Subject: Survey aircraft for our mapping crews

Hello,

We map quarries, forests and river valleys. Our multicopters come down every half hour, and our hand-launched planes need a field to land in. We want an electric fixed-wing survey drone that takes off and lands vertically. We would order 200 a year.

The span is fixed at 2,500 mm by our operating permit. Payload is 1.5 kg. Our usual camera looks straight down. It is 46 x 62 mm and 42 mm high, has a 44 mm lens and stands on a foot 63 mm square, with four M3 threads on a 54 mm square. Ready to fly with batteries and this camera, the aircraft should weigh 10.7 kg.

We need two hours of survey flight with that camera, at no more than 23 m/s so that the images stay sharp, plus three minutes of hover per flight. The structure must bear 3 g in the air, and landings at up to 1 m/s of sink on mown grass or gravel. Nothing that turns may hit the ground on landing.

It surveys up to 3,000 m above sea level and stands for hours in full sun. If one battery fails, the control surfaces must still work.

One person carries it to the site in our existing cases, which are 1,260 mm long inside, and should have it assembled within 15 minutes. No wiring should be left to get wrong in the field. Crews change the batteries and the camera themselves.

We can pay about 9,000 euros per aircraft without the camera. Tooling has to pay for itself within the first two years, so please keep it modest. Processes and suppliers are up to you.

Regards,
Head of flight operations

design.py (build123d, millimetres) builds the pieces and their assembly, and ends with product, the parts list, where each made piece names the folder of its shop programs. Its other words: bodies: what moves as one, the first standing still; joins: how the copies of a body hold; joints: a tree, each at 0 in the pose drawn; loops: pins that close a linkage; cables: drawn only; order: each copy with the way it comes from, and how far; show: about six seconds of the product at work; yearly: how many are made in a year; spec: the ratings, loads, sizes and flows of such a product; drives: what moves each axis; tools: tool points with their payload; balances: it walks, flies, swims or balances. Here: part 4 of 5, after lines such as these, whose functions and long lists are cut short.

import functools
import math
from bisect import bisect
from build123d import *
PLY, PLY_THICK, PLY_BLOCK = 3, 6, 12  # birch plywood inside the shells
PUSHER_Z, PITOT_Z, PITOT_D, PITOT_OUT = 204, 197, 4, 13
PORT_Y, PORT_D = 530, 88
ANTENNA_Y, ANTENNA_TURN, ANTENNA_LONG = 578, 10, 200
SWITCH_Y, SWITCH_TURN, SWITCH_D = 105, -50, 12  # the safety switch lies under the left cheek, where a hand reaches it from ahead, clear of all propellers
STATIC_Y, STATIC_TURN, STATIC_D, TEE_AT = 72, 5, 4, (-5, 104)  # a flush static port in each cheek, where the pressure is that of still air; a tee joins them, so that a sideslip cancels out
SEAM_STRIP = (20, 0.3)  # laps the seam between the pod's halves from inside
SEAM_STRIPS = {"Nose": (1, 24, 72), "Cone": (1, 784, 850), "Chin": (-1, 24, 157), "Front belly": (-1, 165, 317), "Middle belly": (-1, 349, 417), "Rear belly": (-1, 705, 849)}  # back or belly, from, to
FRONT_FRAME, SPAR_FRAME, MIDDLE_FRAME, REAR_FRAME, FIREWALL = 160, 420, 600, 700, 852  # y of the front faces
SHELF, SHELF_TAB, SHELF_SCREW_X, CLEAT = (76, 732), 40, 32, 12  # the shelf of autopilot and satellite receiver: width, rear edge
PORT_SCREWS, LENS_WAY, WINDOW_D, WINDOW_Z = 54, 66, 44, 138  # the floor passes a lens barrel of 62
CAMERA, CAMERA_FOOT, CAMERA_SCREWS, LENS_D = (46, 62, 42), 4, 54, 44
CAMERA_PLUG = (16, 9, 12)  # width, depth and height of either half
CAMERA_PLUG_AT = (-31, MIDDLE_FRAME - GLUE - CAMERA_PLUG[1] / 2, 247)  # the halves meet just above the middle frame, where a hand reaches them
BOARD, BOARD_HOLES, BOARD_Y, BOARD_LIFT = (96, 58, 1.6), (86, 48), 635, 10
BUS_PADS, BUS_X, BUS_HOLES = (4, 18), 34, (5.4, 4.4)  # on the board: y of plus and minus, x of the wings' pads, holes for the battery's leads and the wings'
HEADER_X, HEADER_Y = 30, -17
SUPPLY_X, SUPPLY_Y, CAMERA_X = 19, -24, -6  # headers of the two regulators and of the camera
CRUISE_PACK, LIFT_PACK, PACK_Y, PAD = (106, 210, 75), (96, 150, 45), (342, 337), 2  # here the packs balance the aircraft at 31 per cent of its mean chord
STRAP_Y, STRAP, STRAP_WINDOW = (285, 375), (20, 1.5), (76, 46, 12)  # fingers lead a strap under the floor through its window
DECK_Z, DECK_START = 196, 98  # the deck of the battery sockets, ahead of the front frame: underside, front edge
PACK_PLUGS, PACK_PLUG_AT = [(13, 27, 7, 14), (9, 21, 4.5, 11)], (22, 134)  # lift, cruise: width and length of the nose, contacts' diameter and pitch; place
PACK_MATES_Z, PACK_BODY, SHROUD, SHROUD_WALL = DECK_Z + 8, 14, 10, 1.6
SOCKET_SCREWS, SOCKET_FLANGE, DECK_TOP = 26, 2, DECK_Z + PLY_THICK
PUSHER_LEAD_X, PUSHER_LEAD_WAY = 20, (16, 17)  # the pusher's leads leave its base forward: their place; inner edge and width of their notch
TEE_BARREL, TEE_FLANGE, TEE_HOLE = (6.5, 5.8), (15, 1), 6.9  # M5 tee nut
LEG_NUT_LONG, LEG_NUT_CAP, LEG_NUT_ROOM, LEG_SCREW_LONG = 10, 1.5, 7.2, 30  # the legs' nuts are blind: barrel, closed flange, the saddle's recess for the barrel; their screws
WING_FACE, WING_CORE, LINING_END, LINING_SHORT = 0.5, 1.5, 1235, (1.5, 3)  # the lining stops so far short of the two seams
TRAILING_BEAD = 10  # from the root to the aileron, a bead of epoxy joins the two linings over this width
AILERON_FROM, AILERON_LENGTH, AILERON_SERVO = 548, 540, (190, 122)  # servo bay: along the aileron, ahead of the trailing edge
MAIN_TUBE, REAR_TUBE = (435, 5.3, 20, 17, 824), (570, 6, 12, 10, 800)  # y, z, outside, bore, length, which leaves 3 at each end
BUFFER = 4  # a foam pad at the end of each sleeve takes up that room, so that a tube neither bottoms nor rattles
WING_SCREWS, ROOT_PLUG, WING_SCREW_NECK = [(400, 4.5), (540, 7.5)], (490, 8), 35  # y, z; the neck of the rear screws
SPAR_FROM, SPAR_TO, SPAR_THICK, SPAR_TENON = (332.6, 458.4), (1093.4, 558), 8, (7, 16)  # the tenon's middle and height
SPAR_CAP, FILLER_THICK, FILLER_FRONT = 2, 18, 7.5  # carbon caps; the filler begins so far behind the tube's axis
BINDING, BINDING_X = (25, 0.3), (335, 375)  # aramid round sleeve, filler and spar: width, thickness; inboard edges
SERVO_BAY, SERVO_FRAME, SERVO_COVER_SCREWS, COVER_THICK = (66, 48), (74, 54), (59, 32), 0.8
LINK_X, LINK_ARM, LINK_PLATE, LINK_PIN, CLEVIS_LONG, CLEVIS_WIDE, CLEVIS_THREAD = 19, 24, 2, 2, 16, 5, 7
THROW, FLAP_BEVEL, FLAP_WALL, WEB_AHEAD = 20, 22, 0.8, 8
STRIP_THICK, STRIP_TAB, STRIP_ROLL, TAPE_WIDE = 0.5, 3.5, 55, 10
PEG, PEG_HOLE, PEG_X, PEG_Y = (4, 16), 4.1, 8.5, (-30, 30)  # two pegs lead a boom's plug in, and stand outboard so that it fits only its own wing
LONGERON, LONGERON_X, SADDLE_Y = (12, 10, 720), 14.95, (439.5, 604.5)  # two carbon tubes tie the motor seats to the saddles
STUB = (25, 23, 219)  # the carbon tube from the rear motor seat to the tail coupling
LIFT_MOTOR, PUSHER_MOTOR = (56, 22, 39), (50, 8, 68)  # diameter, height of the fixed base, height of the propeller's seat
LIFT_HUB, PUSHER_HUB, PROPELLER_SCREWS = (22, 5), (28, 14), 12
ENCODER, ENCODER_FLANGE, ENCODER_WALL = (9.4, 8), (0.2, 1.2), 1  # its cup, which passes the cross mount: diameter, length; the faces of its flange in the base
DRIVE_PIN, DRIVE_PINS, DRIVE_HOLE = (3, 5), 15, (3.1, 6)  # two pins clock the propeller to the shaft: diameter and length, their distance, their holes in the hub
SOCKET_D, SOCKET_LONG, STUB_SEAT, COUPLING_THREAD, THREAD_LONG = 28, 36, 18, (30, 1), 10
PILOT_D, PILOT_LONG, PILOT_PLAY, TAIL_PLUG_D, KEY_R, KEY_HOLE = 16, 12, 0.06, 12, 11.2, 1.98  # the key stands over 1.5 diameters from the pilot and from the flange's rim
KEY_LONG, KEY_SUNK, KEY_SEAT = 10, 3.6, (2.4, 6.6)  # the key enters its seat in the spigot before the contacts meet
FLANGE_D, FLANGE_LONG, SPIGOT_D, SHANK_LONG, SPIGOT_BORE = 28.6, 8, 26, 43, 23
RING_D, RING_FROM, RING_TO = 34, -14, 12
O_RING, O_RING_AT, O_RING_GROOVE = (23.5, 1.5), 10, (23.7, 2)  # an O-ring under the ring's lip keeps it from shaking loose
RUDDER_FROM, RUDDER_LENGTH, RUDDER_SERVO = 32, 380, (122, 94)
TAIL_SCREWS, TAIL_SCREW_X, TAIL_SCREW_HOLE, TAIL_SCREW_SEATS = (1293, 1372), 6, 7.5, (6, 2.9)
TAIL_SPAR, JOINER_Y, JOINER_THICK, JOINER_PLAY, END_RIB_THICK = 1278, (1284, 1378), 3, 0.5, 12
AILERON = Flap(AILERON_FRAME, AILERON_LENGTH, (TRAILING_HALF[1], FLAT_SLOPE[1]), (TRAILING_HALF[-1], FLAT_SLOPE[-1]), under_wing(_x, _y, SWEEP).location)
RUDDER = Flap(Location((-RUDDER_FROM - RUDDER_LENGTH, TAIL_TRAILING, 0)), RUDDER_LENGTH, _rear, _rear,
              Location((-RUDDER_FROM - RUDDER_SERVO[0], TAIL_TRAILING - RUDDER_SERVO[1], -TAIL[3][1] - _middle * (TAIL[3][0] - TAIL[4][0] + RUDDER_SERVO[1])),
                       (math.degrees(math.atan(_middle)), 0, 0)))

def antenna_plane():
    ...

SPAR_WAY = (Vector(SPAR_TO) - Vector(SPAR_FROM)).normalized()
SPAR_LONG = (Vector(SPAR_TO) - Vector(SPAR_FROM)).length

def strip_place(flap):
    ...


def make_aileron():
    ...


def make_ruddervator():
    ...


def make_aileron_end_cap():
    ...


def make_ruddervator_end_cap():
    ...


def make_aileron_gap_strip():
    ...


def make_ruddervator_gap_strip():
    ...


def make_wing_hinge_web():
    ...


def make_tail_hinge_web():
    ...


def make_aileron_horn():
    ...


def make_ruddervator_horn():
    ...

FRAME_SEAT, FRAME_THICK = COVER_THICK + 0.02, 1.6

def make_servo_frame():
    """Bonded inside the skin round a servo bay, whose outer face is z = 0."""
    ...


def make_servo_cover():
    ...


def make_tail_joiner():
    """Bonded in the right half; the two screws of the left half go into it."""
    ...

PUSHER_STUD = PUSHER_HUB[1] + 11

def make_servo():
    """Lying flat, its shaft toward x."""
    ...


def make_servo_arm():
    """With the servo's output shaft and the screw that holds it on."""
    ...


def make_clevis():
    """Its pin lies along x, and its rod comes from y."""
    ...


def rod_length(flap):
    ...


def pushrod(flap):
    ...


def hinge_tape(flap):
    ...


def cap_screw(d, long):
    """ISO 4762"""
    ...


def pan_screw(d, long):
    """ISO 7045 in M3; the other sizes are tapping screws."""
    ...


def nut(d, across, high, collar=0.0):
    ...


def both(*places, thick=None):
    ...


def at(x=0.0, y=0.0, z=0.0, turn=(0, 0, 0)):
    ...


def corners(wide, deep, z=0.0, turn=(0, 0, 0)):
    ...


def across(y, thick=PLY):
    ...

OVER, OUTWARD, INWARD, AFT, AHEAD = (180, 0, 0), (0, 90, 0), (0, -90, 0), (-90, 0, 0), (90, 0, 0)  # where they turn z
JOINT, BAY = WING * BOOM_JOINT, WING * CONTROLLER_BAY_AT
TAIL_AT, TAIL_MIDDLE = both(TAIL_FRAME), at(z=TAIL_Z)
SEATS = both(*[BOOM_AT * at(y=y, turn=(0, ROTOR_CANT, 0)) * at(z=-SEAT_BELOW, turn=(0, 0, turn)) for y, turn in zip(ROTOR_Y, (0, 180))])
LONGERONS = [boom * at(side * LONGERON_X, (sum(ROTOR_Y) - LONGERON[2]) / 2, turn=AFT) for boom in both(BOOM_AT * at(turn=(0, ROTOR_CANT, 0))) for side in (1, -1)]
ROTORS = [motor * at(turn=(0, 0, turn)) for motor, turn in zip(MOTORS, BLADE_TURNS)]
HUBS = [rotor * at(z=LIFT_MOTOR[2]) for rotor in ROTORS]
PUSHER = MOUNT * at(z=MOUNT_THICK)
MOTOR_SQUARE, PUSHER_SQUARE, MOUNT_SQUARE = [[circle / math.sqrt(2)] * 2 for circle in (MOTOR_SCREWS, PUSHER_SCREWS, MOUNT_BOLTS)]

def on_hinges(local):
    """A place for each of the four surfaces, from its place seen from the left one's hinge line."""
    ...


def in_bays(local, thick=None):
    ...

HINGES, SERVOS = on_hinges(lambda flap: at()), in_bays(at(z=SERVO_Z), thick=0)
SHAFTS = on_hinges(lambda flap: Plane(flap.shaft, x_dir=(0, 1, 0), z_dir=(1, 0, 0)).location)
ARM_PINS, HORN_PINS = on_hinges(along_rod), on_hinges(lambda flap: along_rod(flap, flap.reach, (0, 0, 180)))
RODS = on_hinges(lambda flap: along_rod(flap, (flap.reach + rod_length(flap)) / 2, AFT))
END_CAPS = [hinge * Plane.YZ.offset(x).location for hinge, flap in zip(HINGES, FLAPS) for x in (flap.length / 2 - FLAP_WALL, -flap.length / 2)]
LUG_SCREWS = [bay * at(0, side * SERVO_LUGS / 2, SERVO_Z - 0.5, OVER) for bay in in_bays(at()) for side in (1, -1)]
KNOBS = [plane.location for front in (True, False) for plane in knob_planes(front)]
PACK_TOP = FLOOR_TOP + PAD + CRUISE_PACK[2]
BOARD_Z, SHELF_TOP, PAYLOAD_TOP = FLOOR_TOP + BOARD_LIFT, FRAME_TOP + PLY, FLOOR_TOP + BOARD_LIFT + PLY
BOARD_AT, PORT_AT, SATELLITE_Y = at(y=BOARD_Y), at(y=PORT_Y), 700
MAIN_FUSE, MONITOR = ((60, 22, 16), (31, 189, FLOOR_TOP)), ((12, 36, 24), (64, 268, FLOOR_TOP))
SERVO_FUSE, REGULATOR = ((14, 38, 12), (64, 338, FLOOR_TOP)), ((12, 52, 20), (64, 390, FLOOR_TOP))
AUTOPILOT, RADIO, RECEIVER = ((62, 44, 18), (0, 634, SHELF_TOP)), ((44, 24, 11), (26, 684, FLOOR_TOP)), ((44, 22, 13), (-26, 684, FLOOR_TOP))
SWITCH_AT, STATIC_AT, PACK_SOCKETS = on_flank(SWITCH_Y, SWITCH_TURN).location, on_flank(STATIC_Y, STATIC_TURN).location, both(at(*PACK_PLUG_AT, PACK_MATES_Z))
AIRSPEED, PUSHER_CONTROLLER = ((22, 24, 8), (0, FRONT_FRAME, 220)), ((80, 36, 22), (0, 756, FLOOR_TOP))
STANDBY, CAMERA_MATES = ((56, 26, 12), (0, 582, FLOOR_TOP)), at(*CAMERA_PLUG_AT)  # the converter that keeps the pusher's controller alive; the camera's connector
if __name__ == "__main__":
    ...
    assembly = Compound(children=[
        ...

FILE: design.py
        TAIL_MIDDLE * at(z=(JOINER_PLAY - JOINER_THICK) / 2) * make_tail_joiner(),  # Tail joiner-1
        TAIL_MIDDLE * at(TAIL_SCREW_X, TAIL_SCREWS[0], TAIL_SCREW_SEATS[0]) * pan_screw(3, 8),  # Front tail screw-1
        TAIL_MIDDLE * at(TAIL_SCREW_X, TAIL_SCREWS[1], TAIL_SCREW_SEATS[1]) * pan_screw(3, 5),  # Rear tail screw-1

        *[place * make_aileron() for place in HINGES[:2]],  # Aileron
        *[place * make_ruddervator() for place in HINGES[2:]],  # Ruddervator
        *[place * make_aileron_end_cap() for place in END_CAPS[:4]],  # Aileron end cap
        *[place * make_ruddervator_end_cap() for place in END_CAPS[4:]],  # Ruddervator end cap
        *[place * strip_place(AILERON) * make_aileron_gap_strip() for place in HINGES[:2]],  # Aileron gap strip
        *[place * strip_place(RUDDER) * make_ruddervator_gap_strip() for place in HINGES[2:]],  # Ruddervator gap strip
        *[place * across(-WEB_AHEAD - PLY) * make_wing_hinge_web() for place in HINGES[:2]],  # Wing hinge web
        *[place * across(-WEB_AHEAD - PLY) * make_tail_hinge_web() for place in HINGES[2:]],  # Tail hinge web
        *[place * at(z=0.02, turn=(-AILERON.lean, 0, 0)) * hinge_tape(AILERON) for place in HINGES[:2]],  # Aileron hinge
        *[place * at(z=0.02, turn=(-RUDDER.lean, 0, 0)) * hinge_tape(RUDDER) for place in HINGES[2:]],  # Ruddervator hinge
        *[place * make_aileron_horn() for place in on_hinges(lambda flap: at(flap.shaft.X))[:2]],  # Aileron horn
        *[place * make_ruddervator_horn() for place in on_hinges(lambda flap: at(flap.shaft.X))[2:]],  # Ruddervator horn
        *[place * make_servo_frame() for place in in_bays(at())],  # Servo frame
        *[place * make_servo() for place in SERVOS],  # Servo
        *[place * make_servo_arm() for place in SHAFTS],  # Servo arm
        *[place * pan_screw(2.2, 6.5) for place in LUG_SCREWS],  # Servo screw
        *[place * make_servo_cover() for place in in_bays(at(z=FRAME_SEAT - COVER_THICK), COVER_THICK)[:2]],  # Wing servo cover
        *[place * make_servo_cover() for place in in_bays(at(z=FRAME_SEAT - COVER_THICK), COVER_THICK)[2:]],  # Tail servo cover
        *[place * make_clevis() for place in ARM_PINS + HORN_PINS],  # Clevis
        *[place * at(CLEVIS_WIDE / 2, turn=OUTWARD) * cap_screw(2, 8) for place in ARM_PINS + HORN_PINS],  # Clevis screw
        *[place * at(-CLEVIS_WIDE / 2, turn=INWARD) * nut(2, 4, 1.6, 0.6) for place in ARM_PINS + HORN_PINS],  # Clevis nut
        *[place * at(y=CLEVIS_LONG, turn=AFT) * nut(2, 4, 1.6) for place in ARM_PINS + HORN_PINS],  # Pushrod nut
        *[place * pushrod(AILERON) for place in RODS[:2]],  # Aileron pushrod
        *[place * pushrod(RUDDER) for place in RODS[2:]],  # Ruddervator pushrod
    ])


# ---------------------------------------------------------------- the product
def made(material, finish, *names, folder=None, **more):
    return {name: {"folder": folder or name.lower().replace(" ", "_"), "material": material, "finish": finish, **more} for name in names}


def sold(name, material, finish, grams, *threads, **more):
    return {"bought": name, "material": material, "finish": finish, "grams": grams, **({"threads": list(threads)} if threads else {}), **more}


def thread(male, d, pitch, start, end):
    return {"male": male, "d": d, "pitch": pitch, "from": list(start), "to": list(end)}


def tapped(d, pitch, places, deep):
    return [thread(False, d, pitch, place.position, place.position + Vector(0, 0, deep)) for place in places]


def copies(name, *numbers):
    return [f"{name}-{k}" for k in numbers]


def point(place, *local):
    return [round(v, 3) for v in (place * at(*local)).position]


def way(place, *local):
    return [round(v, 5) for v in (place * at(*local)).position - place.position]


ALLOY, BOW_ALLOY, BLACK, ANODISED = "aluminium 6061-T6", "aluminium 7075-T6", "#1c1c1e paint", "#1c1c1e anodised"
LIFT = "brushless outrunner motor 56 x 39, 260 rpm/V, 12 cells, 45 A"
PUSH = "brushless outrunner motor 50 x 68, 500 rpm/V, 6 cells, 80 A, with absolute shaft encoder and two drive pins"
WING_SERVO = "slim wing servo 30 x 10 x 30, metal gears, 6 V, 0.7 N m"
KNOB_THREAD = thread(True, 3, 0.5, (0, 0, 0), (0, 0, -6))
END_LEDGES = {"Nose ledge": (3,), "Knob ledge": (1, 2), "Middle ledge": (4, 5), "End ledge": (6, 7)}  # and the inserts in them
SHORT_RIBS, SADDLES = ["First outer rib", "Second outer rib", "Third outer rib"], ["Front boom saddle", "Rear boom saddle"]
FORMERS, SEAT_NAMES = ["First boom former", "Second boom former", "Third boom former"], ["Front motor seat", "Rear motor seat"]
FORE_RIBS, CAPS = ["Nose rib", "Second nose rib", "Third nose rib", "Fourth nose rib"], ["Upper spar cap", "Lower spar cap"]
PIECES = {
    **made("ASA", "white paint", "Left pod half", "Right pod half", "Front cover", "Rear cover", "Upper boom shell", "Lower boom shell", "Aileron", "Ruddervator",
           *[f"{hand} {skin} skin" for hand in ("Left", "Right") for skin in ("upper wing", "lower wing", "outer tail", "inner tail")]),
    **made("ASA", "white plastic", "Aileron end cap", "Ruddervator end cap", "Aileron gap strip", "Ruddervator gap strip"),
    **made("plywood", "plywood", "Front frame", "Spar frame", "Middle frame", "Rear frame", "Tongue former", "Keel", "Floor", "Leg doubler", "Plug deck", "Battery stop", "Receiver shelf", "Firewall",
           "Shelf cleat", "Payload tray", "Root wall", "Root rib", "Nut block", "Inner rib", "Mid rib", "Spar filler", "Front boom block", "Rear boom block", *FORE_RIBS, "Aileron rib", "Servo rib", *SHORT_RIBS,
           "Tip rib", "Wing nose strip", "Wing hinge web", "Controller frame", *FORMERS, *SADDLES, "Pylon plate", "Tail spar", "Tail nose strip", "Tail middle web", "Tail hinge web"),
    **made("spruce", "spruce", "Wing spar"),
    **made("PA12", "white plastic", *END_LEDGES, *[f"{hand} {hatch} ledge" for hand in ("Left", "Right") for hatch in ("front", "rear")], "Nose plug", "Servo frame", "Tail root rib", "Tail end rib"),
    **made("PA12", "black plastic", "Camera port", "Leg saddle", "Aileron horn", "Ruddervator horn"),
    **made("foam", "black rubber", "Battery pad"),
    **made(BOW_ALLOY, "white paint", "Landing bow", "Rear landing bow"),
    **made(ALLOY, "plain aluminium", "Cross mount", "Front boom post", "Rear boom post"),
    **made(ALLOY, "plain aluminium", "Tail joiner", threads=tapped(3, 0.5, [at(TAIL_SCREW_X, y) for y in TAIL_SCREWS], JOINER_THICK)),
    **made(ALLOY, ANODISED, *SEAT_NAMES, "Coupling spigot", "Controller cover"),
    **made(ALLOY, ANODISED, "Coupling socket", threads=[thread(True, *COUPLING_THREAD, (0, 0, 0), (0, 0, -THREAD_LONG))]),
    **made(ALLOY, ANODISED, "Coupling ring", threads=[thread(False, *COUPLING_THREAD, (0, 0, RING_FROM), (0, 0, FLANGE_LONG - 3))]),
    **made(ALLOY, BLACK, "Wing servo cover", folder="servo_cover"),
    **made(ALLOY, "white paint", "Tail servo cover", folder="servo_cover"),
    **made("FR4", "green", "Distribution board"),

    "Lift motor base": sold(LIFT, "aluminium", ANODISED, 35, *tapped(3, 0.5, corners(*MOTOR_SQUARE), 7)),
    "Lift motor stator": sold(LIFT, "copper", "copper", 105),
    "Lift motor bell": sold(LIFT, "aluminium", "plain aluminium", 77, *tapped(3, 0.5, [at(side * PROPELLER_SCREWS / 2, 0, LIFT_MOTOR[2]) for side in (1, -1)], -6)),
    "Lift motor bearing": sold(LIFT, "steel", "steel", 4),
    "Pusher motor base": sold(PUSH, "aluminium", ANODISED, 30, *tapped(4, 0.7, corners(*PUSHER_SQUARE), 7)),
    "Pusher motor stator": sold(PUSH, "copper", "copper", 150),
    "Pusher motor bell": sold(PUSH, "aluminium", ANODISED, 112, thread(True, 6, 1, (0, 0, PUSHER_MOTOR[2] + PUSHER_STUD), (0, 0, PUSHER_MOTOR[2] + 10))),
    "Pusher motor bearing": sold(PUSH, "steel", "steel", 4),
    "Pusher motor magnet": sold(PUSH, "neodymium", "nickel", 0.5),
    "Pusher motor encoder": sold(PUSH, "plastic", "black plastic", 2),
    "Clockwise propeller": sold("carbon propeller 16 x 5.5 inch, clockwise", "carbon fibre", "#45474b plastic", 26),
    "Anticlockwise propeller": sold("carbon propeller 16 x 5.5 inch, anticlockwise", "carbon fibre", "#45474b plastic", 26),
    "Propeller plate": sold("propeller clamp plate, two M3 at 12", "aluminium", ANODISED, 1),
    "Pusher propeller": sold(f"wooden pusher propeller 15 x 8 inch, drilled for two drive pins at {DRIVE_PINS}", "beech", "beech", 32),
    "Servo": sold(WING_SERVO, "aluminium", ANODISED, 21),
    "Servo arm": sold(WING_SERVO, "aluminium", ANODISED, 2),
    "Clevis": sold("clevis M2, steel", "steel", "zinc steel", 1.5, thread(False, 2, 0.4, (0, CLEVIS_LONG, 0), (0, CLEVIS_LONG - CLEVIS_THREAD, 0))),
    "Aileron hinge": sold(f"aramid hinge tape {TAPE_WIDE} x {AILERON_LENGTH - 2}", "fabric", "white paint", 1, flexible=True),
    "Ruddervator hinge": sold(f"aramid hinge tape {TAPE_WIDE} x {RUDDER_LENGTH - 2}", "fabric", "white paint", 0.7, flexible=True),
    "Main wing tube": sold("carbon tube {2} x {3} x {4}".format(*MAIN_TUBE), "carbon fibre", "black plastic", 112),
    "Rear wing tube": sold("carbon tube {2} x {3} x {4}".format(*REAR_TUBE), "carbon fibre", "black plastic", 43),
    "Main sleeve": sold(f"glass-fibre sleeve for a tube of {MAIN_TUBE[2]}", "glass fibre", "#c9cf9a plastic", 39),
    "Rear sleeve": sold(f"glass-fibre sleeve for a tube of {REAR_TUBE[2]}", "glass fibre", "#c9cf9a plastic", 23),
    **{f"{name} tube buffer": sold(f"self-adhesive foam pad {BUFFER} thick, for a tube of {row[2]}", "foam", "black rubber", 0.1) for name, row in (("Main", MAIN_TUBE), ("Rear", REAR_TUBE))},
    "Longeron": sold("carbon tube {} x {} x {}".format(*LONGERON), "carbon fibre", "black plastic", 39),
    "Tail stub": sold("carbon tube {} x {} x {}".format(*STUB), "carbon fibre", "#333437 plastic", 25),
    **{name: sold(f"pultruded carbon strip {SPAR_THICK} x {SPAR_CAP} x {round(SPAR_LONG)}", "carbon fibre", "black plastic", 19) for name in CAPS},
    **{f"{hand} {place} binding": sold(f"aramid tape {BINDING[0]} wide, wound in epoxy", "fabric", "#c9b23c fabric", 1.2, flexible=True) for hand in ("Left", "Right") for place in ("inner", "outer")},
    # Of the wing and boom linings only the fabric, foam and resin are bought: the maker cuts them to a template and vacuum-bags them into the skins while these lie in their moulds.
    **{f"{hand} {skin} wing lining": sold(f"carbon fabric 93 g/m2 at 45 degrees, rigid foam sheet {WING_CORE} and glass fabric 49 g/m2, laid in epoxy", "carbon fibre", "#2a2b2d plastic", grams)
       for hand in ("Left", "Right") for skin, grams in (("upper", 77), ("lower", 70))},
    "Trailing bead": sold(f"epoxy resin thickened with cotton flock, laid as a bead {TRAILING_BEAD} wide", "epoxy resin", "#d8cfa8 plastic", 8),
    **{f"{skin} boom lining": sold("unidirectional carbon tape, three plies of 150 g/m2, laid in epoxy", "carbon fibre", "#2a2b2d plastic", 37) for skin in ("Upper", "Lower")},
    **{f"{name} seam strip": sold("glass-fibre strip {} x {}, cut to length".format(*SEAM_STRIP), "glass fibre", "#c9cf9a plastic", round(0.011 * (end - start), 1), flexible=True)
       for name, (_, start, end) in SEAM_STRIPS.items()},

    # The lift pack has no cut-off of its own, which would drop the aircraft: its fuse takes a short, and the autopilot lands on its monitor's reading.
    "Cruise battery": sold("lithium battery pack 6S 22.2 V 35 Ah with protection board and thermistor", "lithium", "#2b3f73 plastic", 3400),
    "Lift battery": sold("lithium-polymer battery block 12S 44.4 V 5 Ah 45 C with balance lead and thermistor", "lithium", "#3a3a3d plastic", 1440),
    "Battery strap": sold(f"hook-and-loop strap {STRAP[0]} wide", "fabric", "black fabric", 9, flexible=True),
    "Lift battery socket": sold("anti-spark battery connector socket with flange, polarised and shrouded, 2 x 7 mm, 150 A, 300 A peak", "plastic", "black plastic", 16),
    "Lift battery plug": sold("anti-spark battery connector plug, polarised and finger-safe, 2 x 7 mm, 150 A, 300 A peak", "plastic", "black plastic", 16),
    "Cruise battery socket": sold("anti-spark battery connector socket with flange, polarised and shrouded, 2 x 4.5 mm, 90 A", "plastic", "#d9b21f plastic", 9),
    "Cruise battery plug": sold("anti-spark battery connector plug, polarised and finger-safe, 2 x 4.5 mm, 90 A", "plastic", "#d9b21f plastic", 8),
    "Safety switch": sold(f"sealed push button {SWITCH_D} mm with lamp, panel mount, 5 V", "plastic", "white plastic", 4, thread(True, SWITCH_D, 0.75, (0, 0, 0), (0, 0, -12))),
    "Switch nut": sold(f"panel nut M{SWITCH_D} x 0.75", "brass", "zinc steel", 1, thread(False, SWITCH_D, 0.75, (0, 0, 0), (0, 0, 2))),
    "Lift fuse": sold("fuse holder with side entries, hinged lid and bolt-down fuse 200 A 58 V", "plastic", "black plastic", 28),
    "Cruise fuse": sold("fuse holder with side entries, hinged lid and bolt-down fuse 100 A 32 V", "plastic", "black plastic", 28),
    "Servo fuse": sold("in-line fuse holder with cap and mini blade fuse 5 A 58 V", "plastic", "black plastic", 7),
    "Lift controller": sold("brushless speed controller 12S 60 A with opto-isolated pulse input", "aluminium", ANODISED, 73),
    "Pusher controller": sold("brushless speed controller 3S to 6S 120 A with opto-isolated pulse input, encoder input and parking at a set angle", "aluminium", "#b3261e paint", 110),
    "Flight controller": sold("autopilot, 14 pulse outputs, 5 V", "aluminium", ANODISED, 60),
    "Regulator": sold("switching regulator 9 to 60 V in, 6 V 8 A out through an ideal diode", "plastic", "#2456a8 plastic", 21),
    "Power monitor": sold("power monitor module 60 V 200 A with 5 V output", "plastic", "black plastic", 25),
    "Telemetry radio": sold("telemetry radio 900 MHz, 5 V", "aluminium", "plain aluminium", 20),
    "Radio receiver": sold("radio control receiver, 5 V", "plastic", "black plastic", 15),
    "Airspeed sensor": sold("differential pressure airspeed sensor, I2C, 5 V", "plastic", "black plastic", 6),
    "Standby converter": sold("isolated converter 18 to 75 V in, 15 V 4 A out, with diode and fuse in its output lead", "aluminium", ANODISED, 40),
    "Satellite receiver": sold("satellite receiver with compass, 5 V", "plastic", "black plastic", 33),
    "Camera": sold("mapping camera 24 megapixels with 25 mm lens, 6 V", "aluminium", ANODISED, 230, *tapped(3, 0.5, corners(CAMERA_SCREWS, CAMERA_SCREWS), CAMERA_FOOT)),
    "Camera window": sold(f"glass window {WINDOW_D} x 1", "glass", "clear", 4),
    "Camera socket": sold("keyed 3-pole connector socket with latch, 3 A", "plastic", "black plastic", 2),
    "Camera plug": sold("keyed 3-pole connector plug with latch, 3 A", "plastic", "black plastic", 2),
    "Pitot tube": sold(f"pitot tube {PITOT_D} x 90", "aluminium", "plain aluminium", 4),
    "Static port": sold(f"flush static port {STATIC_D} mm with hose nipple", "plastic", "white plastic", 0.2),
    "Hose tee": sold("tee for hose of 2 mm bore", "plastic", "white plastic", 0.3),
    "Antenna": sold("rod antenna with elbow and M6 bulkhead stud", "rubber-covered brass", "black plastic", 22, thread(True, 6, 1, (0, 0, 0), (0, 0, -8))),

    "Root socket": sold("blind-mate connector socket with floating contacts, 2 x 100 A and 6 signal", "plastic", "black plastic", 10),
    "Root plug": sold("blind-mate connector plug, 2 x 100 A and 6 signal", "plastic", "black plastic", 10),
    "Boom socket": sold("9-pole blind-mate power connector socket with floating contacts, 45 A", "plastic", "#d9b21f plastic", 9),
    "Boom plug": sold("9-pole blind-mate power connector plug, 45 A", "plastic", "#d9b21f plastic", 14),
    "Tail socket": sold(f"round 3-pole connector socket {TAIL_PLUG_D} with floating contacts", "plastic", "black plastic", 2),
    "Tail plug": sold(f"round 3-pole connector plug {TAIL_PLUG_D}", "plastic", "black plastic", 3),

    "Front cover knob": sold("knurled nylon thumb screw M3 x 6, head 13", "PA6", "white plastic", 1, KNOB_THREAD),
    "Rear cover screw": sold("knurled thumb screw M3 x 6, low, head 12 x 2.5", "aluminium", ANODISED, 1, KNOB_THREAD),
    "Wing screw": sold("thumb screw M5 x 16 with nylon wing head", "steel", "white plastic", 5, thread(True, 5, 0.8, (0, 0, 0), (0, 0, -16))),
    "Long wing screw": sold(f"thumb screw M5 x 16 with nylon wing head on a neck of {WING_SCREW_NECK}", "steel", "white plastic", 9, thread(True, 5, 0.8, (0, 0, 0), (0, 0, -16))),
    "Tee nut": sold("tee nut M5, plain flange for bonding, steel", "mild steel", "zinc steel", 2, thread(False, 5, 0.8, (0, 0, TEE_FLANGE[1]), (0, 0, -TEE_BARREL[1]))),
    "Leg nut": sold(f"blind bonding nut M5, closed flange {TEE_FLANGE[0]}, barrel {LEG_NUT_LONG} long, steel", "mild steel", "zinc steel", 3, thread(False, 5, 0.8, (0, 0, -0.5), (0, 0, -LEG_NUT_LONG))),
    "Standoff": sold("brass pillar M3 x 10, tapped through", "brass", "brass", 1.7, thread(False, 3, 0.5, (0, 0, 0), (0, 0, BOARD_LIFT))),
    "Propeller washer": sold("large washer M6, 18 x 1.6", "steel", "zinc steel", 2.8),
    **{name: {"bought": size} for name, size in {
        "Insert": "INSERT M3x4", "Antenna washer": "ISO7089 M6", "Antenna nut": "ISO4035 M6", "Port screw": "TAPPING 2.9x13", "Shelf screw": "TAPPING 2.9x13",
        "Camera screw": "ISO7045 M3x6", "Tray screw": "ISO7045 M3x6", "Socket screw": "TAPPING 2.2x6.5", "Leg screw": f"ISO7380 M5x{LEG_SCREW_LONG}",
        "Leg washer": "ISO7089 M5", "Board screw": "ISO7045 M3x6", "Mount screw": "ISO7380 M3x16", "Mount washer": "ISO7089 M3", "Mount nut": "ISO10511 M3", "Pusher motor screw": "ISO4762 M4x8",
        "Propeller nut": "ISO7040 M6", "Cover screw": "TAPPING 2.2x6.5", "Servo screw": "TAPPING 2.2x6.5", "Lift motor screw": "ISO4762 M3x8", "Key pin": f"ISO2338 2x{KEY_LONG}",
        "Boom peg": "ISO2338 {}x{}".format(*PEG), "Coupling O-ring": "ORING {}x{}".format(*O_RING), "Clevis screw": "ISO4762 M2x8", "Clevis nut": "ISO10511 M2",
        "Pushrod nut": "ISO4032 M2", "Aileron pushrod": f"ROD M2x{rod_length(AILERON)}", "Ruddervator pushrod": f"ROD M2x{rod_length(RUDDER)}"}.items()},
    **{name: {"bought": size, "finish": "blackened steel"} for name, size in {
        "Front boom screw": "ISO7380 M5x40", "Rear boom screw": "ISO7380 M5x25", "Propeller screw": "ISO4762 M3x12",
        "Front tail screw": "ISO7045 M3x8", "Rear tail screw": "ISO7045 M3x5"}.items()},
}

HANDS = [(1, "Left", 1), (2, "Right", -1)]  # copy number, name, way along x
ROTOR_NAMES = ["left front rotor", "left rear rotor", "right front rotor", "right rear rotor"]
PROPELLERS = ["Clockwise propeller-1", "Anticlockwise propeller-1", "Anticlockwise propeller-2", "Clockwise propeller-2"]
SPINS = [-1, 1, 1, -1]
# number of its servo, joint, kind of surface, number of the surface, the skins that carry its hinge and its servo
SURFACES = [(k + 2 * row, f"{hand.lower()} {kind.lower()}", kind, k, f"{hand} {top} skin-1", f"{hand} {under} skin-1")
            for row, (kind, top, under) in enumerate([("Aileron", "upper wing", "lower wing"), ("Ruddervator", "outer tail", "inner tail")]) for k, hand, _ in HANDS]
POD_HALVES = ["Left pod half-1", "Right pod half-1"]
AVIONICS = [*[f"{unit}-{k}" for unit in ("Power monitor", "Servo fuse", "Regulator") for k in (1, 2)], "Telemetry radio-1", "Radio receiver-1", "Lift fuse-1", "Cruise fuse-1", "Standby converter-1"]
ON_SHELF = ["Flight controller-1", "Satellite receiver-1"]
FRAMES = ["Front frame-1", "Spar frame-1", "Middle frame-1", "Rear frame-1"]
BAY_RIBS = ["Front boom block", "Rear boom block", *FORE_RIBS, "Aileron rib", "Servo rib", *SHORT_RIBS, "Tip rib"]
STRIPS, RAILS = [f"{name} seam strip-1" for name in SEAM_STRIPS], ["Lift", "Cruise"]
LONGERON_ON = {"upper": (2, 3), "lower": (1, 4)}  # the inboard longeron is bonded along the upper lining, the outboard one along the lower

bodies, joints, loops, drives, joins = {"airframe": []}, [], [], [], []


def join(kind, first, *others):
    joins.extend([first, other, kind] for other in others)


for k, (name, rotor, blades) in enumerate(zip(ROTOR_NAMES, ROTORS, PROPELLERS), 1):
    bodies[name] = [f"Lift motor bell-{k}", blades, f"Propeller plate-{k}", *copies("Propeller screw", 2 * k - 1, 2 * k)]
    joints.append({"name": name, "type": "hinge", "on": "airframe", "moves": name, "at": point(rotor), "axis": way(rotor, 0, 0, 1)})
    drives.append({"joint": name, "by": [f"Lift motor stator-{k}", f"Lift motor bell-{k}"], "rated": 0.8, "peak": 1.6, "speed": 54000})  # 9,000 rpm; the peak is that of 45 A at 260 rpm/V
bodies["pusher"] = ["Pusher motor bell-1", "Pusher motor magnet-1", "Pusher propeller-1", "Propeller washer-1", "Propeller nut-1"]
joints.append({"name": "pusher", "type": "hinge", "on": "airframe", "moves": "pusher", "at": point(PUSHER), "axis": [0, 1, 0]})
drives.append({"joint": "pusher", "by": ["Pusher motor stator-1", "Pusher motor bell-1"], "rated": 0.9, "peak": 1.5, "speed": 54000})

for (n, name, kind, k, top, under), hinge, shaft, arm_pin, horn_pin in zip(SURFACES, HINGES, SHAFTS, ARM_PINS, HORN_PINS):
    axis, parts = way(hinge, 1, 0, 0), [*copies(f"{kind} end cap", 2 * k - 1, 2 * k), f"{kind} gap strip-{k}", f"{kind} horn-{k}"]
    bodies[name] = [f"{kind}-{k}", *parts]
    bodies[f"{name} servo"] = [f"Servo arm-{n}"]
    bodies[f"{name} pushrod"] = [f"{kind} pushrod-{k}", *[f"{part}-{j}" for part in ("Clevis", "Clevis screw", "Clevis nut", "Pushrod nut") for j in (n, n + 4)]]
    joints += [{"name": name, "type": "hinge", "on": "airframe", "moves": name, "at": point(hinge), "axis": axis, "range": [-THROW, THROW], "flexes": f"{kind} hinge-{k}"},
               {"name": f"{name} servo", "type": "hinge", "on": "airframe", "moves": f"{name} servo", "at": point(shaft), "axis": axis},
               {"name": f"{name} pushrod", "type": "hinge", "on": f"{name} servo", "moves": f"{name} pushrod", "at": point(arm_pin), "axis": axis}]
    loops.append({"between": [f"{name} pushrod", name], "at": point(horn_pin), "axis": axis})
    drives.append({"joint": name, "by": [f"Servo-{n}", f"Servo arm-{n}"], "rated": 0.35, "peak": 0.7, "speed": 600})
    join("glue", f"{kind}-{k}", *parts, f"{kind} hinge-{k}")
    join("glue", top, under, f"{kind} hinge-{k}")
    join("glue", under.replace("wing skin", "wing lining"), f"Servo frame-{n}")

join("glue", *POD_HALVES)
for half, (k, hand, _) in zip(POD_HALVES, HANDS):
    join("glue", half, *STRIPS, *FRAMES, "Tongue former-1", f"Keel-{k}", "Plug deck-1", "Firewall-1", f"Root wall-{k}", "Nose plug-1", f"Static port-{k}",
         *[f"{name}-1" for name in (*END_LEDGES, f"{hand} front ledge", f"{hand} rear ledge")])
    join("glue", f"Keel-{k}", *FRAMES, "Floor-1")
    join("glue", f"Root wall-{k}", f"Root socket-{k}")
join("glue", "Floor-1", *FRAMES, "Tongue former-1", *copies("Leg doubler", 1, 2), "Battery pad-1", "Battery stop-1")
join("glue", "Plug deck-1", "Front frame-1", "Hose tee-1")
join("glue", "Rear frame-1", "Shelf cleat-1")
join("glue", "Middle frame-1", "Shelf cleat-2", "Camera socket-1")
for carrier, units in (("Floor-1", [*AVIONICS, "Pusher controller-1"]), ("Receiver shelf-1", ON_SHELF), ("Front frame-1", ["Airspeed sensor-1"])):
    join("glue", carrier, *units)  # they sit on double-sided foam tape, which is not drawn, and peel off to be changed
join("glue", "Nose plug-1", "Pitot tube-1")
join("glue", "Camera port-1", "Camera window-1")
join("rests", "Camera plug-1", "Camera socket-1")  # its latch grips, and a hand opens it
for name, inserts in END_LEDGES.items():
    join("press", f"{name}-1", *copies("Insert", *inserts))  # the knurled inserts are melted in
for strap in copies("Battery strap", 1, 2):
    join("tie", strap, "Cruise battery-1", "Lift battery-1")  # it is drawn tight through its buckle and opens for each change of packs
for k, rail in enumerate(RAILS, 1):
    join("rests", f"{rail} battery plug-1", f"{rail} battery socket-1")  # its sprung contacts grip, and a hand pulls it out
    join("glue", f"Leg doubler-{k}", *copies("Leg nut", 2 * k - 1, 2 * k), f"Leg saddle-{k}", *copies("Keel", 1, 2))
join("glue", "Tail end rib-2", "Tail joiner-1")
for k, hand, _ in HANDS:
    for skin in ("upper", "lower"):
        join("glue", f"{hand} {skin} wing lining-1", f"{hand} {skin} wing skin-1", f"{skin.title()} spar cap-{k}",
             *[f"{wood}-{k}" for wood in ("Root rib", "Inner rib", "Mid rib", *BAY_RIBS, "Wing nose strip", "Trailing bead", "Wing hinge web")])
        join("glue", f"{skin.title()} boom lining-{k}", f"{skin.title()} boom shell-{k}", *[f"{former}-{k}" for former in FORMERS], f"Tail stub-{k}", f"Longeron-{LONGERON_ON[skin][k - 1]}")
    for saddle in SADDLES:
        join("glue", f"{saddle}-{k}", f"Lower boom lining-{k}", f"Pylon plate-{k}")
    for longeron in copies("Longeron", 2 * k - 1, 2 * k):
        join("glue", longeron, *[f"{wood}-{k}" for wood in (*FORMERS[1:], *SADDLES, *SEAT_NAMES)])
    for skin in ("outer", "inner"):
        join("glue", f"{hand} {skin} tail skin-1", *[f"{part}-{k}" for part in ("Tail spar", "Tail nose strip", "Tail middle web", "Tail hinge web", "Tail root rib", "Tail end rib", "Coupling spigot")])
    join("glue", f"Tail spar-{k}", f"Tail root rib-{k}", f"Coupling spigot-{k}")
    join("glue", f"Tail root rib-{k}", f"Coupling spigot-{k}")
    join("glue", f"{hand} lower wing lining-1", f"Controller frame-{k}")
    join("glue", f"Controller cover-{k}", *copies("Lift controller", 2 * k - 1, 2 * k))  # they sit on heat-conducting tape, which is not drawn
    join("glue", f"Root rib-{k}", f"Root plug-{k}", *copies("Nut block", 2 * k - 1, 2 * k))
    join("glue", f"Main sleeve-{k}", *[f"{rib}-{k}" for rib in ("Root rib", "Inner rib", "Mid rib", "Spar filler", "Front boom block", "Nose rib")])
    join("glue", f"Rear sleeve-{k}", *[f"{rib}-{k}" for rib in ("Root rib", "Inner rib", "Mid rib", "Rear boom block")])
    join("glue", f"Spar filler-{k}", f"Wing spar-{k}", f"Mid rib-{k}", f"Front boom block-{k}")
    # the ribs meet the swept spar at 7 degrees; thickened epoxy, which is not drawn, fills the wedges there
    join("glue", f"Wing spar-{k}", *[f"{part}-{k}" for part in ("Mid rib", *BAY_RIBS, *CAPS)])
    for place in ("inner", "outer"):
        join("glue", f"{hand} {place} binding-1", f"Main sleeve-{k}", *[f"{cap}-{k}" for cap in CAPS])
    join("glue", f"Nose rib-{k}", f"Main tube buffer-{k}")
    join("glue", f"Front boom block-{k}", f"Front boom post-{k}")
    join("glue", f"Rear boom block-{k}", f"Rear boom post-{k}", f"Boom socket-{k}", f"Rear tube buffer-{k}")
    join("glue", f"Upper boom shell-{k}", f"Lower boom shell-{k}")
    join("glue", f"Upper boom lining-{k}", f"Pylon plate-{k}")
    join("glue", f"Pylon plate-{k}", f"Boom plug-{k}", *copies("Tee nut", 3 + 2 * k, 4 + 2 * k), *copies("Boom peg", 2 * k - 1, 2 * k))
    for j in (0, 1):
        join("glue", f"Nut block-{2 * k - 1 + j}", f"Tee nut-{2 * k - 1 + j}")
    join("glue", f"Front motor seat-{k}", *[f"{former}-{k}" for former in FORMERS[:2]])
    join("glue", f"Rear motor seat-{k}", f"{FORMERS[2]}-{k}", f"Tail stub-{k}")
    # a jig holds the sockets by their keys while they are bonded, and each connector half by its contacts
    join("glue", f"Coupling socket-{k}", f"Tail stub-{k}", f"Tail socket-{k}")
    join("press", f"Coupling socket-{k}", f"Key pin-{k}")
    join("glue", f"Coupling spigot-{k}", f"Tail plug-{k}")

UP, DOWN, FORWARD, BACK, LEFT, RIGHT = [0, 0, 1], [0, 0, -1], [0, -1, 0], [0, 1, 0], [1, 0, 0], [-1, 0, 0]


def put(names, side=None, travel=60):
    return {"put": [names] if isinstance(names, str) else names, **({"from": side, "travel": travel} if side else {})}


def led(names, *path):
    return {"put": [names] if isinstance(names, str) else names, "path": [list(move) for move in path]}


def group(name, *steps):
    return {"group": name, "steps": list(steps)}


def motor_copies(kind, k):
    return [*[f"{kind} motor {part}-{k}" for part in ("base", "stator", "bell")], *copies(f"{kind} motor bearing", 2 * k - 1, 2 * k)]


def surface_steps(n):
    """Hinges the surface on, and fits its servo, cover and pushrod."""
    _, name, kind, k, _, _ = SURFACES[n - 1]
    hinge, out = HINGES[n - 1], way(in_bays(at())[n - 1], 0, 0, -1)
    cover_name = f"{'Wing' if n < 3 else 'Tail'} servo cover-{k}"
    return [group(name, put(f"{kind}-{k}"), put(f"{kind} end cap-{2 * k - 1}", way(hinge, 1, 0, 0), 10), put(f"{kind} end cap-{2 * k}", way(hinge, -1, 0, 0), 10),
                  put(f"{kind} gap strip-{k}", way(hinge, 0, -1, 0), 20), put(f"{kind} horn-{k}", way(hinge, 0, 0, -1), 20)),
            put(f"@{name}", way(hinge, 0, 1, 0), 70), put(f"{kind} hinge-{k}", way(hinge, 0, 0, 1), 20),
            put([f"Servo-{n}", f"Servo arm-{n}"], out, 40), put(copies("Servo screw", 2 * n - 1, 2 * n), out, 30),
            put(cover_name, out, 40), put(copies("Cover screw", *range(4 * n - 3, 4 * n + 1)), out, 30),
            group(f"{name} link", put(f"{kind} pushrod-{k}"),
                  *[put(f"{part}-{j}", way(ARM_PINS[n - 1], 0, end, 0), 12) for j, end in ((n, -1), (n + 4, 1)) for part in ("Pushrod nut", "Clevis")]),
            put(f"@{name} link", way(ARM_PINS[n - 1], 0, 0, -1), 20),
            *[put(f"Clevis {part}-{j}", way(hinge, end * side, 0, 0), 12) for j, end in ((n, 1), (n + 4, -1)) for part, side in (("screw", 1), ("nut", -1))]]


def wing_steps(k, hand, x):
    normal, under = way(both(JOINT)[k - 1], 0, 0, 1), way(both(BAY)[k - 1], 0, 0, -1)
    root = group(f"{hand} root", put(f"Root rib-{k}"), put([f"Root plug-{k}", *copies("Nut block", 2 * k - 1, 2 * k)], [x, 0, 0], 20), put(copies("Tee nut", 2 * k - 1, 2 * k), [x, 0, 0], 20))
    controllers = group(f"{hand} controllers", put(f"Controller cover-{k}"), put(copies("Lift controller", 2 * k - 1, 2 * k), UP))
    spar = group(f"{hand} spar", put(f"Wing spar-{k}"), put(f"Upper spar cap-{k}", UP, 20), put(f"Lower spar cap-{k}", DOWN, 20),
                 put(f"Mid rib-{k}", [-x * round(SPAR_WAY.X, 5), -round(SPAR_WAY.Y, 5), 0], 15), put(f"Tip rib-{k}", [x * round(SPAR_WAY.X, 5), round(SPAR_WAY.Y, 5), 0], 15),
                 put(f"Spar filler-{k}", UP, 30), put(f"Front boom block-{k}", UP, 40), put(f"Main sleeve-{k}", FORWARD, 30),
                 {"put": [f"{hand} {place} binding-1" for place in ("inner", "outer")], "in_place": "wound"},
                 put(f"Inner rib-{k}", [-x, 0, 0], 130), root, put(f"@{hand} root", [-x, 0, 0], 30))
    upper = group(f"{hand} upper panel", put(f"{hand} upper wing skin-1"), put(f"{hand} upper wing lining-1", DOWN))
    return [put(f"{hand} lower wing skin-1"), put(f"{hand} lower wing lining-1", UP), put([f"Controller frame-{k}", f"Servo frame-{k}", f"Wing nose strip-{k}"], UP), spar, put(f"@{hand} spar", UP),
            *[put(f"{wood}-{k}", UP) for wood in (*BAY_RIBS[1:-1], "Wing hinge web")], put(f"Boom socket-{k}", under, 30),
            put([f"{name} tube buffer-{k}" for name in ("Main", "Rear")], [-x, 0, 0], 340), put(f"Rear sleeve-{k}", [-x, 0, 0], 340),
            put(f"Trailing bead-{k}", UP), upper, put(f"@{hand} upper panel", UP), put([f"Front boom post-{k}", f"Rear boom post-{k}"], under),
            controllers, put(f"@{hand} controllers", under), put(copies("Cover screw", *range(13 + 4 * k, 17 + 4 * k)), under, 30), *surface_steps(k),
            group(f"{hand} boom", *boom_steps(k, hand, normal)), put(f"@{hand} boom", under), put([f"Front boom screw-{k}", f"Rear boom screw-{k}"], normal)]


def boom_steps(k, hand, normal):
    below = [-v for v in normal]
    first, second, third = [f"{former}-{k}" for former in FORMERS]
    ladder = group(f"{hand} ladder", put([f"{saddle}-{k}" for saddle in SADDLES]), *[put(f"Longeron-{j}", way(LONGERONS[j - 1], side, 0, 0), 20) for j, side in ((2 * k - 1, 1), (2 * k, -1))],
                   put(second, FORWARD, 10), put(third, BACK, 10), put(f"Front motor seat-{k}", FORWARD, 40), put(f"Rear motor seat-{k}", BACK, 40), put(f"Tail stub-{k}", BACK, 40))
    steps = [put(f"Lower boom shell-{k}"), put(f"Lower boom lining-{k}", UP), ladder, put(f"@{hand} ladder", UP), put(first, UP),
             group(f"{hand} pylon", put(f"Upper boom shell-{k}"), put(f"Upper boom lining-{k}", DOWN), put(f"Pylon plate-{k}", below),
                   put([f"Boom plug-{k}", *copies("Tee nut", 3 + 2 * k, 4 + 2 * k)], below),
                   put(copies("Boom peg", 2 * k - 1, 2 * k), normal, 20)),
             put(f"@{hand} pylon", UP), put(f"Coupling socket-{k}", BACK), put([f"Tail socket-{k}", f"Key pin-{k}"], BACK, 30)]
    for j in (2 * k - 1, 2 * k):
        steps += [put(motor_copies("Lift", j), way(SEATS[j - 1], 0, 0, 1)), put(copies("Lift motor screw", *range(4 * j - 3, 4 * j + 1)), way(SEATS[j - 1], 0, 0, -1), 30)]
    return steps


def tail_steps(k, hand):
    out = way(TAIL_AT[k - 1], 0, 0, 1)
    spar = group(f"{hand} tail spar", put(f"Tail spar-{k}"), put(f"Tail root rib-{k}", way(TAIL_AT[k - 1], 3 - 2 * k, 0, 0), 40))
    return [put(f"{hand} inner tail skin-1"), spar, put(f"@{hand} tail spar", out), put([f"Tail hinge web-{k}", f"Servo frame-{k + 2}"], out), put(f"Tail nose strip-{k}", out), put(f"Tail end rib-{k}", UP),
            put(f"Tail middle web-{k}", out), put(f"{hand} outer tail skin-1", out),
            group(f"{hand} coupling", put(f"Coupling spigot-{k}"), put(f"Tail plug-{k}", FORWARD, 30),
                  {"put": [f"Coupling O-ring-{k}"], "in_place": "opened"}, put(f"Coupling ring-{k}", BACK, 100)),  # the O-ring is stretched over the shank
            put(f"@{hand} coupling", FORWARD), *surface_steps(k + 2)]


def pod_side(k, hand, x):
    return group(f"{hand} side", put(f"{hand} pod half-1"), put(f"Root wall-{k}", [-x, 0, 0], 110), put([f"Root socket-{k}", f"{hand} front ledge-1", f"{hand} rear ledge-1"], [-x, 0, 0], 110),
                 put(f"Antenna-{k}", way(both(antenna_plane().location)[k - 1], 0, 0, 1), 30),
                 *[put(f"Antenna {part}-{k}", way(both(antenna_plane().location)[k - 1], 0, 0, -1), 100) for part in ("washer", "nut")],
                 put(f"Static port-{k}", way(both(STATIC_AT)[k - 1], 0, 0, -1), 30),
                 *([put("Safety switch-1", way(SWITCH_AT, 0, 0, 1), 30), put("Switch nut-1", way(SWITCH_AT, 0, 0, -1), 30), put(STRIPS, RIGHT, 30)] if x > 0 else []))


THROUGH_FRAMES = (0, FRONT_FRAME - REAR_FRAME - 20, 0)
# The screws of motors, lift propellers and legs are set with thread-locking compound, and those that are undone in the field have a nylon patch; neither is drawn
ORDER = [
    group("frame", put(FRAMES[1:3]), led(copies("Keel", 1, 2), (0, 0, 22), THROUGH_FRAMES), led("Floor-1", (0, 0, 5), THROUGH_FRAMES), put(copies("Leg doubler", 1, 2), DOWN),
          put("Front frame-1", FORWARD), put("Rear frame-1", BACK, 120), put("Tongue former-1", DOWN), put([*copies("Leg nut", 1, 2, 3, 4), *copies("Standoff", *range(1, 9))], UP, 120),
          put([*copies("Board screw", 1, 2, 3, 4), *copies("Tray screw", 1, 2, 3, 4)], DOWN), put("Distribution board-1", UP, 120), put(copies("Board screw", 5, 6, 7, 8), UP, 120),
          put(["Battery pad-1", "Battery stop-1", *AVIONICS], UP, 160), put("Plug deck-1", FORWARD), put("Hose tee-1", UP), put(["Airspeed sensor-1", "Camera socket-1"], FORWARD), put(copies("Shelf cleat", 1, 2), BACK)),
    group("firewall", put("Firewall-1"), put("Cross mount-1", BACK), put(copies("Mount screw", 1, 2, 3, 4), BACK), put(copies("Mount washer", 1, 2, 3, 4), FORWARD),
          put(copies("Mount nut", 1, 2, 3, 4), FORWARD)),
    *[pod_side(*side) for side in HANDS], put("@Left side"), put("@frame", RIGHT, 200), put("@firewall", RIGHT, 200), put("Nose plug-1", RIGHT),
    put([f"{name}-1" for name in END_LEDGES], RIGHT, 200), put("@Right side", RIGHT, 120),
    *[put(f"Insert-{k}", way(knob, 0, 0, 1), 15) for k, knob in enumerate(KNOBS, 1)], put("Pitot tube-1", FORWARD, 100),
    put([f"{rail} battery socket-1" for rail in RAILS], UP, 110), put(copies("Socket screw", 1, 2, 3, 4), UP, 110),
    led("Pusher controller-1", (0, 0, 40), (0, -98.5, 0), (0, 0, 110)), put([*motor_copies("Pusher", 1), "Pusher motor magnet-1", "Pusher motor encoder-1"], BACK),
    led(copies("Pusher motor screw", 1, 2, 3, 4), (0, -110, 0), (0, 0, 110)),
    group("shelf", put("Receiver shelf-1"), put(ON_SHELF, UP)), led("@shelf", (0, 8, 0), (0, 0, 70)), put(copies("Shelf screw", 1, 2, 3, 4), UP),
    group("port", put("Camera port-1"), put("Camera window-1", UP)), put("@port", DOWN), put(copies("Port screw", 1, 2, 3, 4), UP, 160),
    put(copies("Leg saddle", 1, 2), DOWN), put(["Landing bow-1", "Rear landing bow-1"], DOWN), put(copies("Leg washer", 1, 2, 3, 4), DOWN), put(copies("Leg screw", 1, 2, 3, 4), DOWN),
    put(["Main wing tube-1", "Rear wing tube-1"], LEFT, 540),
    *[step for k, hand, x in HANDS for step in (
        group(f"{hand} wing", *wing_steps(k, hand, x)), put(f"@{hand} wing", [x, 0, 0], 340),
        led(f"Wing screw-{k}", (-70 * x, 0, 0), (0, -50, 0), (0, 0, 80)), led(f"Long wing screw-{k}", (-55 * x, 0, 0), (0, 0, 80)))],
    group("tail", group("right tail", *tail_steps(2, "Right"), put("Tail joiner-1", LEFT, 30)), group("left tail", *tail_steps(1, "Left")),
          put("@right tail"), put("@left tail", LEFT, 30), put(["Front tail screw-1", "Rear tail screw-1"], UP, 30)),
    put("@tail", BACK),
    *[step for k, (hub, blades) in enumerate(zip(HUBS, PROPELLERS), 1) for step in (
        put(blades, way(hub, 0, 0, 1), 30), put(f"Propeller plate-{k}", way(hub, 0, 0, 1), 30), put(copies("Propeller screw", 2 * k - 1, 2 * k), way(hub, 0, 0, 1), 30))],
    put("Pusher propeller-1", BACK, 40), put("Propeller washer-1", BACK, 30), put("Propeller nut-1", BACK, 30),
    group("payload", put("Payload tray-1"), put("Camera-1", UP), put(copies("Camera screw", 1, 2, 3, 4), DOWN)), put("@payload", UP, 180), put(copies("Tray screw", 5, 6, 7, 8), UP, 160), put("Camera plug-1", UP),
    led("Cruise battery-1", (0, -28, 0), (0, 0, 52), (0, -44, 0), (0, 0, 110)), led("Lift battery-1", (0, -40, 0), (0, 0, 90)), {"put": copies("Battery strap", 1, 2), "in_place": "threaded"},
    put([f"{rail} battery plug-1" for rail in RAILS], UP, 110), put(["Front cover-1", "Rear cover-1"], UP),
    *[put(name, way(knob, 0, 0, 1), 15) for name, knob in zip([*copies("Front cover knob", 1, 2, 3), *copies("Rear cover screw", 1, 2, 3, 4)], KNOBS)],
]

RED, DARK, GREY, SERVO_LEAD = "red rubber", "black rubber", "grey rubber", "orange rubber"
PHASES = ("red rubber", "yellow rubber", "black rubber")


def lead(d, finish, *corners_on_way):
    """A cable that runs straight from corner to corner and bends round each at a little over three diameters."""
    p = [Vector(corner) for corner in corners_on_way]
    ways = [(b - a).normalized() for a, b in zip(p, p[1:])]
    marks = [(p[0], ways[0])]
    for corner, before, after in zip(p[1:], ways, ways[1:]):
        back = max(3.2 * d * math.tan(math.radians(before.get_angle(after)) / 2), 2)
        marks += [(corner - before * back, before), (corner + after * back, after)]
    return {"d": d, "finish": finish, "through": [["airframe", [round(v, 2) for v in place], [round(v, 4) for v in heading]] for place, heading in [*marks, (p[-1], ways[-1])]]}


def twisted(d, first, quarters, *line):
    """The corners of plus and of minus, laid round each other along a line that runs fore and aft; plus begins in the given quarter."""
    path, strands = Wire.make_polygon(line, close=False), ([], [])
    for k in range(quarters + 1):
        middle = path @ (k / quarters)
        along = (path @ min((k + 1) / quarters, 1) - path @ max((k - 1) / quarters, 0)).normalized()
        out = Vector(0, 0, 1).cross(along).normalized().rotate(Axis((0, 0, 0), along), 45 + 90 * (first + k)) * 0.74 * d
        strands[0].append(middle + out)
        strands[1].append(middle - out)
    return strands


def servo_lead(beside, *corners_on_way):
    """Minus, plus and pulse, side by side."""
    return [lead(1.2, finish, *[Vector(corner) + Vector(beside) * 1.2 * k for corner in corners_on_way]) for k, finish in zip((-1, 0, 1), (DARK, RED, SERVO_LEAD))]


def mirrored(cable):
    return {**cable, "through": [[body, [-p[0], *p[1:]], [-w[0], *w[1:]]] for body, p, w in cable["through"]]}


def lid(unit, x=0.0, y=0.0, above=0.0):
    return unit[1][0] + x, unit[1][1] + y, unit[1][2] + unit[0][2] + above


def on_board(x, y, high=0.0):
    return x, BOARD_Y + y, BOARD_Z + BOARD[2] + high


def unit_end(unit, end, x=0.0, z=0.0):
    """On a unit's front (-1) or rear face, from the middle of it."""
    return unit[1][0] + x, unit[1][1] + end * unit[0][1] / 2, unit[1][2] + unit[0][2] / 2 + z


def on_side(side, *places):
    return [(side * p[0], *p[1:]) for p in places]


def from_autopilot(side, row, *onward):
    """Out of one of its sockets, over the shelf's edge, and down."""
    x, y, z = lid(AUTOPILOT, 20, (row - 2) * AUTOPILOT[0][1] / 5)
    return on_side(side, (x, y, z), (x, y, z + 9), (SHELF[0] / 2 + 6, y, z + 9), (SHELF[0] / 2 + 6, y, onward[0][2]), *onward)


def bus_risers(x):
    """Plus and minus leave their pads on the board forward, one close over the other."""
    return [[on_board(x, pad), on_board(x, pad, high)] for pad, high in zip(BUS_PADS, (20, 26.5))]


def rail_cables(d, side, poles, from_pack, pair):
    """From a pack's plug to what its rail feeds. Plus passes the fuse; both leads pass the power monitor, and run on twisted along the flank. The monitor also feeds the rail's regulator."""
    x, (front, rear), low = PACK_PLUG_AT[0], [PACK_PLUG_AT[1] + end * poles / 2 for end in (-1, 1)], unit_end(MAIN_FUSE, 1)[2] + 0.3
    under, plug = PACK_MATES_Z - PACK_BODY, PACK_MATES_Z + SHROUD + PACK_BODY
    ways = [(d, RED, *from_pack[0], (x, front, from_pack[0][-1][2]), (x, front, plug)), (d, DARK, *from_pack[1], (x, rear, from_pack[1][-1][2]), (x, rear, plug)),
            (d, RED, (x, front, under), (x, front, low), (13, 162, low), unit_end(MAIN_FUSE, -1, -18, 0.3)),
            (d, RED, unit_end(MAIN_FUSE, 1, 26), (57, 215, 170), (64, 238, 169), unit_end(MONITOR, -1, 0, -5)),
            (d, DARK, (x, rear, under), (x, rear, low), (66, 174, low + 1), (66, 215, 179), unit_end(MONITOR, -1, 0, 5)),
            (2, RED, unit_end(MONITOR, 1, -4, -10), unit_end(SERVO_FUSE, -1, -4, -4)), (2, RED, unit_end(SERVO_FUSE, 1), unit_end(REGULATOR, -1, 0, -4)),
            (2, DARK, unit_end(MONITOR, 1, 4.5, -10), (73, 305, 166), (73, 322, 178), (68, 350, 178), unit_end(REGULATOR, -1, 4, 6)),
            (3, RED, unit_end(REGULATOR, 1, 0, 2), (64, 560, 174), (54, 588, 177), (32, 594, 192), on_board(SUPPLY_X, SUPPLY_Y, 18.4), on_board(SUPPLY_X, SUPPLY_Y, 8))]
    cables = [lead(size, finish, *on_side(side, *corners_on_way)) for size, finish, *corners_on_way in ways]
    for finish, z, strand in zip((RED, DARK), (-4, 4), pair):
        cables.append(lead(d, finish, *on_side(side, unit_end(MONITOR, 1, 0, z)), *strand))
    return [*cables, lead(2.5, GREY, *from_autopilot(side, 1, (62, 606, 226), (62, 560, 232), (73, 530, 232), (71, 420, 232), (64, MONITOR[1][1], 232), lid(MONITOR)))]

def pod_cables():
    lift_end, cruise_end = PACK_Y[1] - LIFT_PACK[1] / 2, PACK_Y[0] - CRUISE_PACK[1] / 2 + 8
    controller, stud, sensor = PUSHER_CONTROLLER[1][1] - PUSHER_CONTROLLER[0][0] / 2, antenna_plane().origin - antenna_plane().z_dir * 8, AIRSPEED[1]
    flank = [(64, 304, 178), (66, 350, 202), (66, 425, 210), (77, 460, 213), (77, 520, 213), (56, 585, 213)]
    to_board = [[*strand, *riser[::-1]] for strand, riser in zip(twisted(6, 2, 24, *flank, (46, 602, 213), (17, 617, 208)), bus_risers(0))]
    to_pusher = [[*strand[:-1], (strand[-1].X, controller, strand[-1].Z)]
                 for strand in twisted(5.5, 2, 27, *on_side(-1, *flank, (56, 630, 208), (55, 655, 195), (42, 680, 185), (22, 698, 180), (12, controller, 175)))]
    cables = [*rail_cables(6, 1, PACK_PLUGS[0][3], [[(40, lift_end, 276), (40, lift_end - 30, 272), (22, 165, 264)], [(-8, lift_end, 272), (-8, lift_end - 15, 272), (22, lift_end - 50, 254)]], to_board),
              *rail_cables(5.5, -1, PACK_PLUGS[1][3], [[(x, cruise_end, PACK_TOP), (x, cruise_end, high)] for x, high in ((44, 265), (36, 257))], to_pusher),
              lead(2.5, GREY, on_board(-13.5, 11, 8), on_board(-13.5, 11, 18), lid(STANDBY, -13.5, 4, 17.6), lid(STANDBY, -13.5, 4)),  # from the lift bus to the standby converter
              lead(3, GREY, unit_end(STANDBY, 1), (0, 676, 168), (0, 694, 174), (0, controller, 174))]  # and on under the board to the pusher's controller
    for finish, k in zip(PHASES, (-1, 0, 1)):
        z, rear = PUSHER_Z + 5.2 * k, controller + PUSHER_CONTROLLER[0][0]
        cables.append(lead(5, finish, (12 - 5.6 * k, rear, 176), (12 - 5.6 * k, rear + 9, 176), (PUSHER_LEAD_X - 3 * k, 826 - 2 * k, z - 4), (PUSHER_LEAD_X, 846, z), point(PUSHER, PUSHER_LEAD_X, PUSHER_Z - z, 5)))
    cables.append(lead(3, GREY, (-10, rear, 176), (-10, rear + 12, 176), (0, FIREWALL - 20, PUSHER_Z), point(PUSHER, 0, 0, -ENCODER[1])))  # the encoder's shielded lead
    switch, nipple, tee = Plane(SWITCH_AT).from_local_coords, Plane(STATIC_AT).from_local_coords, at(*TEE_AT, DECK_TOP + 2.5)
    to_nose = [(62, 606, 222.5), (62, 560, 228.5), (73, 530, 228.5), (71, 420, 228.5), (68, 260, 222), (50, 170, 218), (50, FRONT_FRAME - 8, 218)]
    hose_end = lambda x: [(x, FRONT_FRAME - 20, sensor[2]), (x, FRONT_FRAME - AIRSPEED[0][2], sensor[2])]
    return [*cables,
            lead(2.5, GREY, on_board(CAMERA_X, SUPPLY_Y, 8), on_board(CAMERA_X, SUPPLY_Y, 18), (CAMERA_X, 590, on_board(0, 0, 18)[2]), point(CAMERA_MATES, 0, 0, -31), point(CAMERA_MATES, 0, 0, -CAMERA_PLUG[2])),
            lead(3, GREY, point(CAMERA_MATES, 0, 0, CAMERA_PLUG[2]), point(CAMERA_MATES, 0, 0, 23), (-10, 586, CAMERA_PLUG_AT[2] + 23), (-10, 586, 205), (-10, PORT_Y + CAMERA[1] / 2, 205)),
            lead(4, GREY, lid(AUTOPILOT, -11, 17.6), lid(AUTOPILOT, -11, 17.6, 13), (-46, 667, SHELF_TOP + 31), (-44, 664, 226), on_board(-8, HEADER_Y, 46), on_board(-8, HEADER_Y, 8)),
            lead(3, DARK, lid(AUTOPILOT, 11, 17.6), lid(AUTOPILOT, 11, 17.6, 10), (27, 666, SHELF_TOP + 28), (32, 664, SHELF_TOP + 6), (18, SATELLITE_Y - 21.5, SHELF_TOP + 6)),
            lead(2.5, GREY, *from_autopilot(1, 3, (40, RADIO[1][1] - 7, 215), lid(RADIO, 14, -7))),
            lead(2.5, GREY, *from_autopilot(-1, 3, (44, 660, 220), (20, 672, 212), (20, RECEIVER[1][1] - 7, 200), (20, RECEIVER[1][1] - 7, lid(RECEIVER)[2]))),
            lead(2, SERVO_LEAD, *from_autopilot(1, 2, (34, 680, 205), (12, 704, 181), (12, controller, 181))),
            lead(2, GREY, *from_autopilot(-1, 0, *to_nose, (25, FRONT_FRAME - 6, 220), (AIRSPEED[0][0] / 2, FRONT_FRAME - 4, sensor[2]))),
            lead(2, DARK, *from_autopilot(1, 0, *to_nose, (44, DECK_START - 8, 218), (30, DECK_START - 8, 188)), switch((0, 0, -27)), switch((0, 0, -18))),
            lead(3, "clear", (0, 90 - PITOT_OUT, PITOT_Z), (0, 83, PITOT_Z), (5, 97, 210), *hose_end(5)),
            lead(3, "clear", point(tee, 0, 9), point(tee, 0, 16), *hose_end(TEE_AT[0])),
            *[lead(3, "clear", *on_side(side, tuple(nipple((0, 0, -8))), tuple(nipple((0, 0, -18)))), point(tee, 18 * side), point(tee, 9 * side)) for side in (1, -1)],
            *[lead(2, DARK, *on_side(side, (46, RADIO[1][1], lid(unit)[2]), (46, RADIO[1][1], 218), (62, 650, 218), (65, 600, 218), (68, ANTENNA_Y, stud.Z - 1), tuple(stud)))
              for side, unit in ((1, RADIO), (-1, RECEIVER))]]
